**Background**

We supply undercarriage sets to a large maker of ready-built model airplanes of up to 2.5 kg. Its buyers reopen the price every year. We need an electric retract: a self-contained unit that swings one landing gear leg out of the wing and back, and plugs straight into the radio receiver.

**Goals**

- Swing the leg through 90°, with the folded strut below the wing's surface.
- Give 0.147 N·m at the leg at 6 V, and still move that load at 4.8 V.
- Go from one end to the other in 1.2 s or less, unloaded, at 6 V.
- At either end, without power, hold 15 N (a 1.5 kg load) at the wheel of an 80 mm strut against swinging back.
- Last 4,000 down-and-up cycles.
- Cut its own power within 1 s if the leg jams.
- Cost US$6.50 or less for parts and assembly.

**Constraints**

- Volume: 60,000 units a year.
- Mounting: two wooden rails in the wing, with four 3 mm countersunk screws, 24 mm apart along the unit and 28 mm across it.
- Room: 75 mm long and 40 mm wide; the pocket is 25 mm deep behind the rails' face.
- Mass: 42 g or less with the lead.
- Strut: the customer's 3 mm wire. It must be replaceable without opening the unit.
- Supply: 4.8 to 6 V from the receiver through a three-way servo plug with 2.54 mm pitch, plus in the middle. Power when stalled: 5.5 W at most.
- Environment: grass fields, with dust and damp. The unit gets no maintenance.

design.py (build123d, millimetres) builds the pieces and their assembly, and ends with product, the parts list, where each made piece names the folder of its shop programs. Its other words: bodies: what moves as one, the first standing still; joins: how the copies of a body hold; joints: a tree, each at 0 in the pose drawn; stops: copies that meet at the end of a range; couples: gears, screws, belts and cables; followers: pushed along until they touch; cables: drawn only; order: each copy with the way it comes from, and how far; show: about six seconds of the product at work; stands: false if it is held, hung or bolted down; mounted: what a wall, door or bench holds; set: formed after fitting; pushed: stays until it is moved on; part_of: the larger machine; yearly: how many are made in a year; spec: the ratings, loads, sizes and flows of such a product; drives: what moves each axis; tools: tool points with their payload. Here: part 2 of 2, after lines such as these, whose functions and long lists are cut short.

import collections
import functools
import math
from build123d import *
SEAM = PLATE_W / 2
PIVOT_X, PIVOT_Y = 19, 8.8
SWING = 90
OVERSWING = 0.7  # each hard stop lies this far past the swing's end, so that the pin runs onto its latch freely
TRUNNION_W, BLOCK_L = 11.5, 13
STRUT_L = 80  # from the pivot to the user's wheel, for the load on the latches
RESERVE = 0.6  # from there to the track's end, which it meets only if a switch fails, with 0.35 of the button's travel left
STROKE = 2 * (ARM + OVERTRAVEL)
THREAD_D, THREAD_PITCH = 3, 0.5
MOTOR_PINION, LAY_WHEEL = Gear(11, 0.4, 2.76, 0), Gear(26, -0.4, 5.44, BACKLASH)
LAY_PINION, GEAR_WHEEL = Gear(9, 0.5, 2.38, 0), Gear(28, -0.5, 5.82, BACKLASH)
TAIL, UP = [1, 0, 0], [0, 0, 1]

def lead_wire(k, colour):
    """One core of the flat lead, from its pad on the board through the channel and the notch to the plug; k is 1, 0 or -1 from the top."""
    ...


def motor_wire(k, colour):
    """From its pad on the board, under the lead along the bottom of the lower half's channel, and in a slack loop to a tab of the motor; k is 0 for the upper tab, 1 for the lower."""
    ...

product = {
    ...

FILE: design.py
    "couples": [
        {"follows": "screw", "drive": "nut", "ratio": 360 / THREAD_PITCH, "between": ["Lead screw-1", "T-nut-1"]},
        {"follows": "layshaft", "drive": "screw", "ratio": -GEAR_WHEEL.teeth / LAY_PINION.teeth, "between": ["Lay pinion-1", "Gear wheel-1"]},
        {"follows": "rotor", "drive": "layshaft", "ratio": -LAY_WHEEL.teeth / MOTOR_PINION.teeth, "between": ["Motor pinion-1", "Lay pinion-1"]},
    ],
    "followers": [
        {"joint": "leg", "between": ["Trunnion-1", "T-nut-1"], "pushed": True},
        {"joint": "up switch", "between": ["Switch button-1", "T-nut-1"], "toward": -1},
        {"joint": "down switch", "between": ["Switch button-2", "T-nut-1"], "toward": -1},
    ],
    "stops": [
        {"joint": "leg", "at": -OVERSWING, "between": ["Trunnion-1", "Lower half-1"]},
        {"joint": "leg", "at": SWING + OVERSWING, "between": ["Trunnion-1", "Mounting plate-1"]},
        {"joint": "nut", "at": -RESERVE, "between": ["T-nut-1", "Lower half-1"]},
        {"joint": "nut", "at": STROKE + RESERVE, "between": ["T-nut-1", "Lower half-1"]},
    ],
    # Behind bridge and shunt the motor stalls at 2.25 mN m; 7.35 : 1 at 0.81 gives the screw 13.4 mN m. Greased (friction 0.15), thread, bearing and tracks take 0.35 mN m a newton:
    # the nut stalls at 38 N on 6 V and at 30 N on 4.8 V. On the 8 mm arm, the leg's 0.147 N m asks 18.4 N.
    # The speed is that without load, 0.76 s for the swing; at the rated force the nut runs 11 mm/s. The one axis is the leg; its drive is listed at the nut
    "drives": [{"joint": "nut", "by": ["Motor can-1", "Motor rotor-1"], "rated": 19, "peak": 38, "speed": 21}],
    "tools": [{"on": "Trunnion-1", "at": [PIVOT_X + BLOCK_L, PIVOT_Y, SEAM], "payload_kg": 1.5}],  # at the strut bore's mouth; further out only the latches hold it
    # Supply: 4.8 to 6 V from the receiver by the red and brown cores; 0.12 A without load, 0.47 A at the rated force, 0.87 A stalled; the plug bears 3 A.
    # Logic: 3.3 V, 3 mA, from the board's regulator. The receiver's pulse reaches an input of the controller by the yellow core.
    # Motor: a bridge of four MOSFETs, each with its own gate signal, on tracks for 1.5 A, by the thin red and black wires.
    # End switches: soldered to the board, each on an input of the controller. One closes with the pin's flat 1.1 on the latch face; the bridge then shorts the motor, which stops the nut in 0.25.
    # Jam: the controller reads the supply and a 150 milliohm shunt, and cuts off after 0.3 s over three quarters of the stall current at that voltage, or after 4 s without an end switch.
    "cables": [lead_wire(1, "#5a2a18 plastic"), lead_wire(0, "#e8340c plastic"), lead_wire(-1, "#ffb400 plastic"), motor_wire(0, "red plastic"), motor_wire(1, "black plastic")],
    # White lithium grease goes on the teeth, the layshaft's pivots, the thread and its far journal, the cushion, the fork, the tracks and the hub's journals before the case is shut.
    "order": [
        {"group": "pillars", "steps": [
            {"put": ["Motor plate-1"]},
            {"put": ["Pillar-1", "Pillar-2"], "from": [-1, 0, 0], "travel": 4}]},
        {"group": "spindle", "steps": [
            {"put": ["Lead screw-1"]},
            {"put": ["Bearing inner ring-1", "Bearing outer ring-1"], "from": TAIL, "travel": 7},
            {"put": ["Gear plate-1"], "from": TAIL, "travel": 7},
            {"put": ["Gear wheel-1"], "from": TAIL, "travel": 4}]},
        # The motor comes with its two wires on. An orbital tool stakes the pillars in the gear plate before the cushion covers them; motor, gears and screw are then one piece
        {"group": "drive", "steps": [
            {"put": ["Motor can-1", "Motor cap-1", "Motor rotor-1"]},
            {"put": ["Motor pinion-1"], "from": [-1, 0, 0], "travel": 4},
            {"put": ["@pillars"], "from": [-1, 0, 0], "travel": 6},
            {"put": ["Motor screw-1"], "from": [-1, 0, 0], "travel": 9},
            {"put": ["Lay pinion-1"], "from": [-1, 0, 0], "travel": 8},
            {"put": ["@spindle"], "from": [-1, 0, 0], "travel": 6},
            {"put": ["Cushion-1"], "from": [-1, 0, 0], "travel": 40},
            {"put": ["T-nut-1"], "from": [-1, 0, 0], "travel": 12}]},  # it is screwed on
        {"group": "trunnion", "steps": [
            {"put": ["Pivot hub-1"]},
            {"put": ["Trunnion-1"], "from": UP, "travel": 16}]},  # it is moulded round the hub
        # One gripper holds the drive by its motor, the other the trunnion by its hub, and both go down together
        {"group": "works", "steps": [
            {"put": ["@drive"]},
            {"put": ["@trunnion"], "from": [0, -1, 0], "travel": 12}]},
        {"group": "board", "steps": [
            {"put": ["Board-1"]},
            {"put": ["End switch-1", "Switch button-1"], "from": [0, -1, 0], "travel": 4},
            {"put": ["End switch-2", "Switch button-2"], "from": [0, -1, 0], "travel": 4}]},
        {"put": ["Lower half-1"]},
        {"put": ["@works"], "from": UP, "travel": 12},
        # The board, with the lead on it, lies beside the open half while the motor's wires are soldered to it; it goes in with the nut at mid-stroke, and the wires are pressed into clip and notch
        {"put": ["@board"], "from": UP, "travel": 18},
        {"put": ["Servo plug-1"], "from": UP, "travel": 10},  # it comes crimped on the lead
        {"put": ["Upper half-1"], "from": UP, "travel": 12},
        {"put": [f"Housing screw-{n}" for n in range(1, 5)], "from": UP, "travel": 15},
        {"put": ["Mounting plate-1"], "from": [0, -1, 0], "travel": 8},
        {"put": [f"Plate screw-{n}" for n in range(1, 5)], "from": [0, -1, 0], "travel": 10},
        {"put": ["Set screw-1"], "from": UP, "travel": 9},
        {"put": ["Set screw-2"], "from": [0, 0, -1], "travel": 9},
    ],
    "show": [{"move": {"nut": STROKE}, "seconds": 3.4, "steady": True}, {"move": {"nut": STROKE}, "seconds": 0.5}, {"move": {"nut": 0}, "seconds": 3.4, "steady": True}],
    "stands": False,
    "mounted": ["Mounting plate-1"],
    "part_of": "model airplane",
    # 37 g with the lead, 5.5 W stalled. The leg gives 0.147 N m, and either latch holds 1.5 kg, here at the wheel of a strut, pulling the folded leg out against its latch:
    # 1.2 N m put 122 N on the pin, 15 MPa on the two latch faces and 33 MPa in the two tracks.
    "spec": {"grams": 37, "volts": 6, "watts": 5.5, "mates": [["Mounting plate-1", "holes 24x28"]],
             "work": [{"drive": "nut", "by": "motor", "out": "leg", "travel": SWING, "newtons": 147, "rated": 19}],
             "loads": [{"joint": "leg", "newton_metres": 0.147}, {"on": "Trunnion-1", "newtons": 15, "way": [0, -1, 0], "at": [PIVOT_X + STRUT_L, PIVOT_Y, SEAM]}]},
}
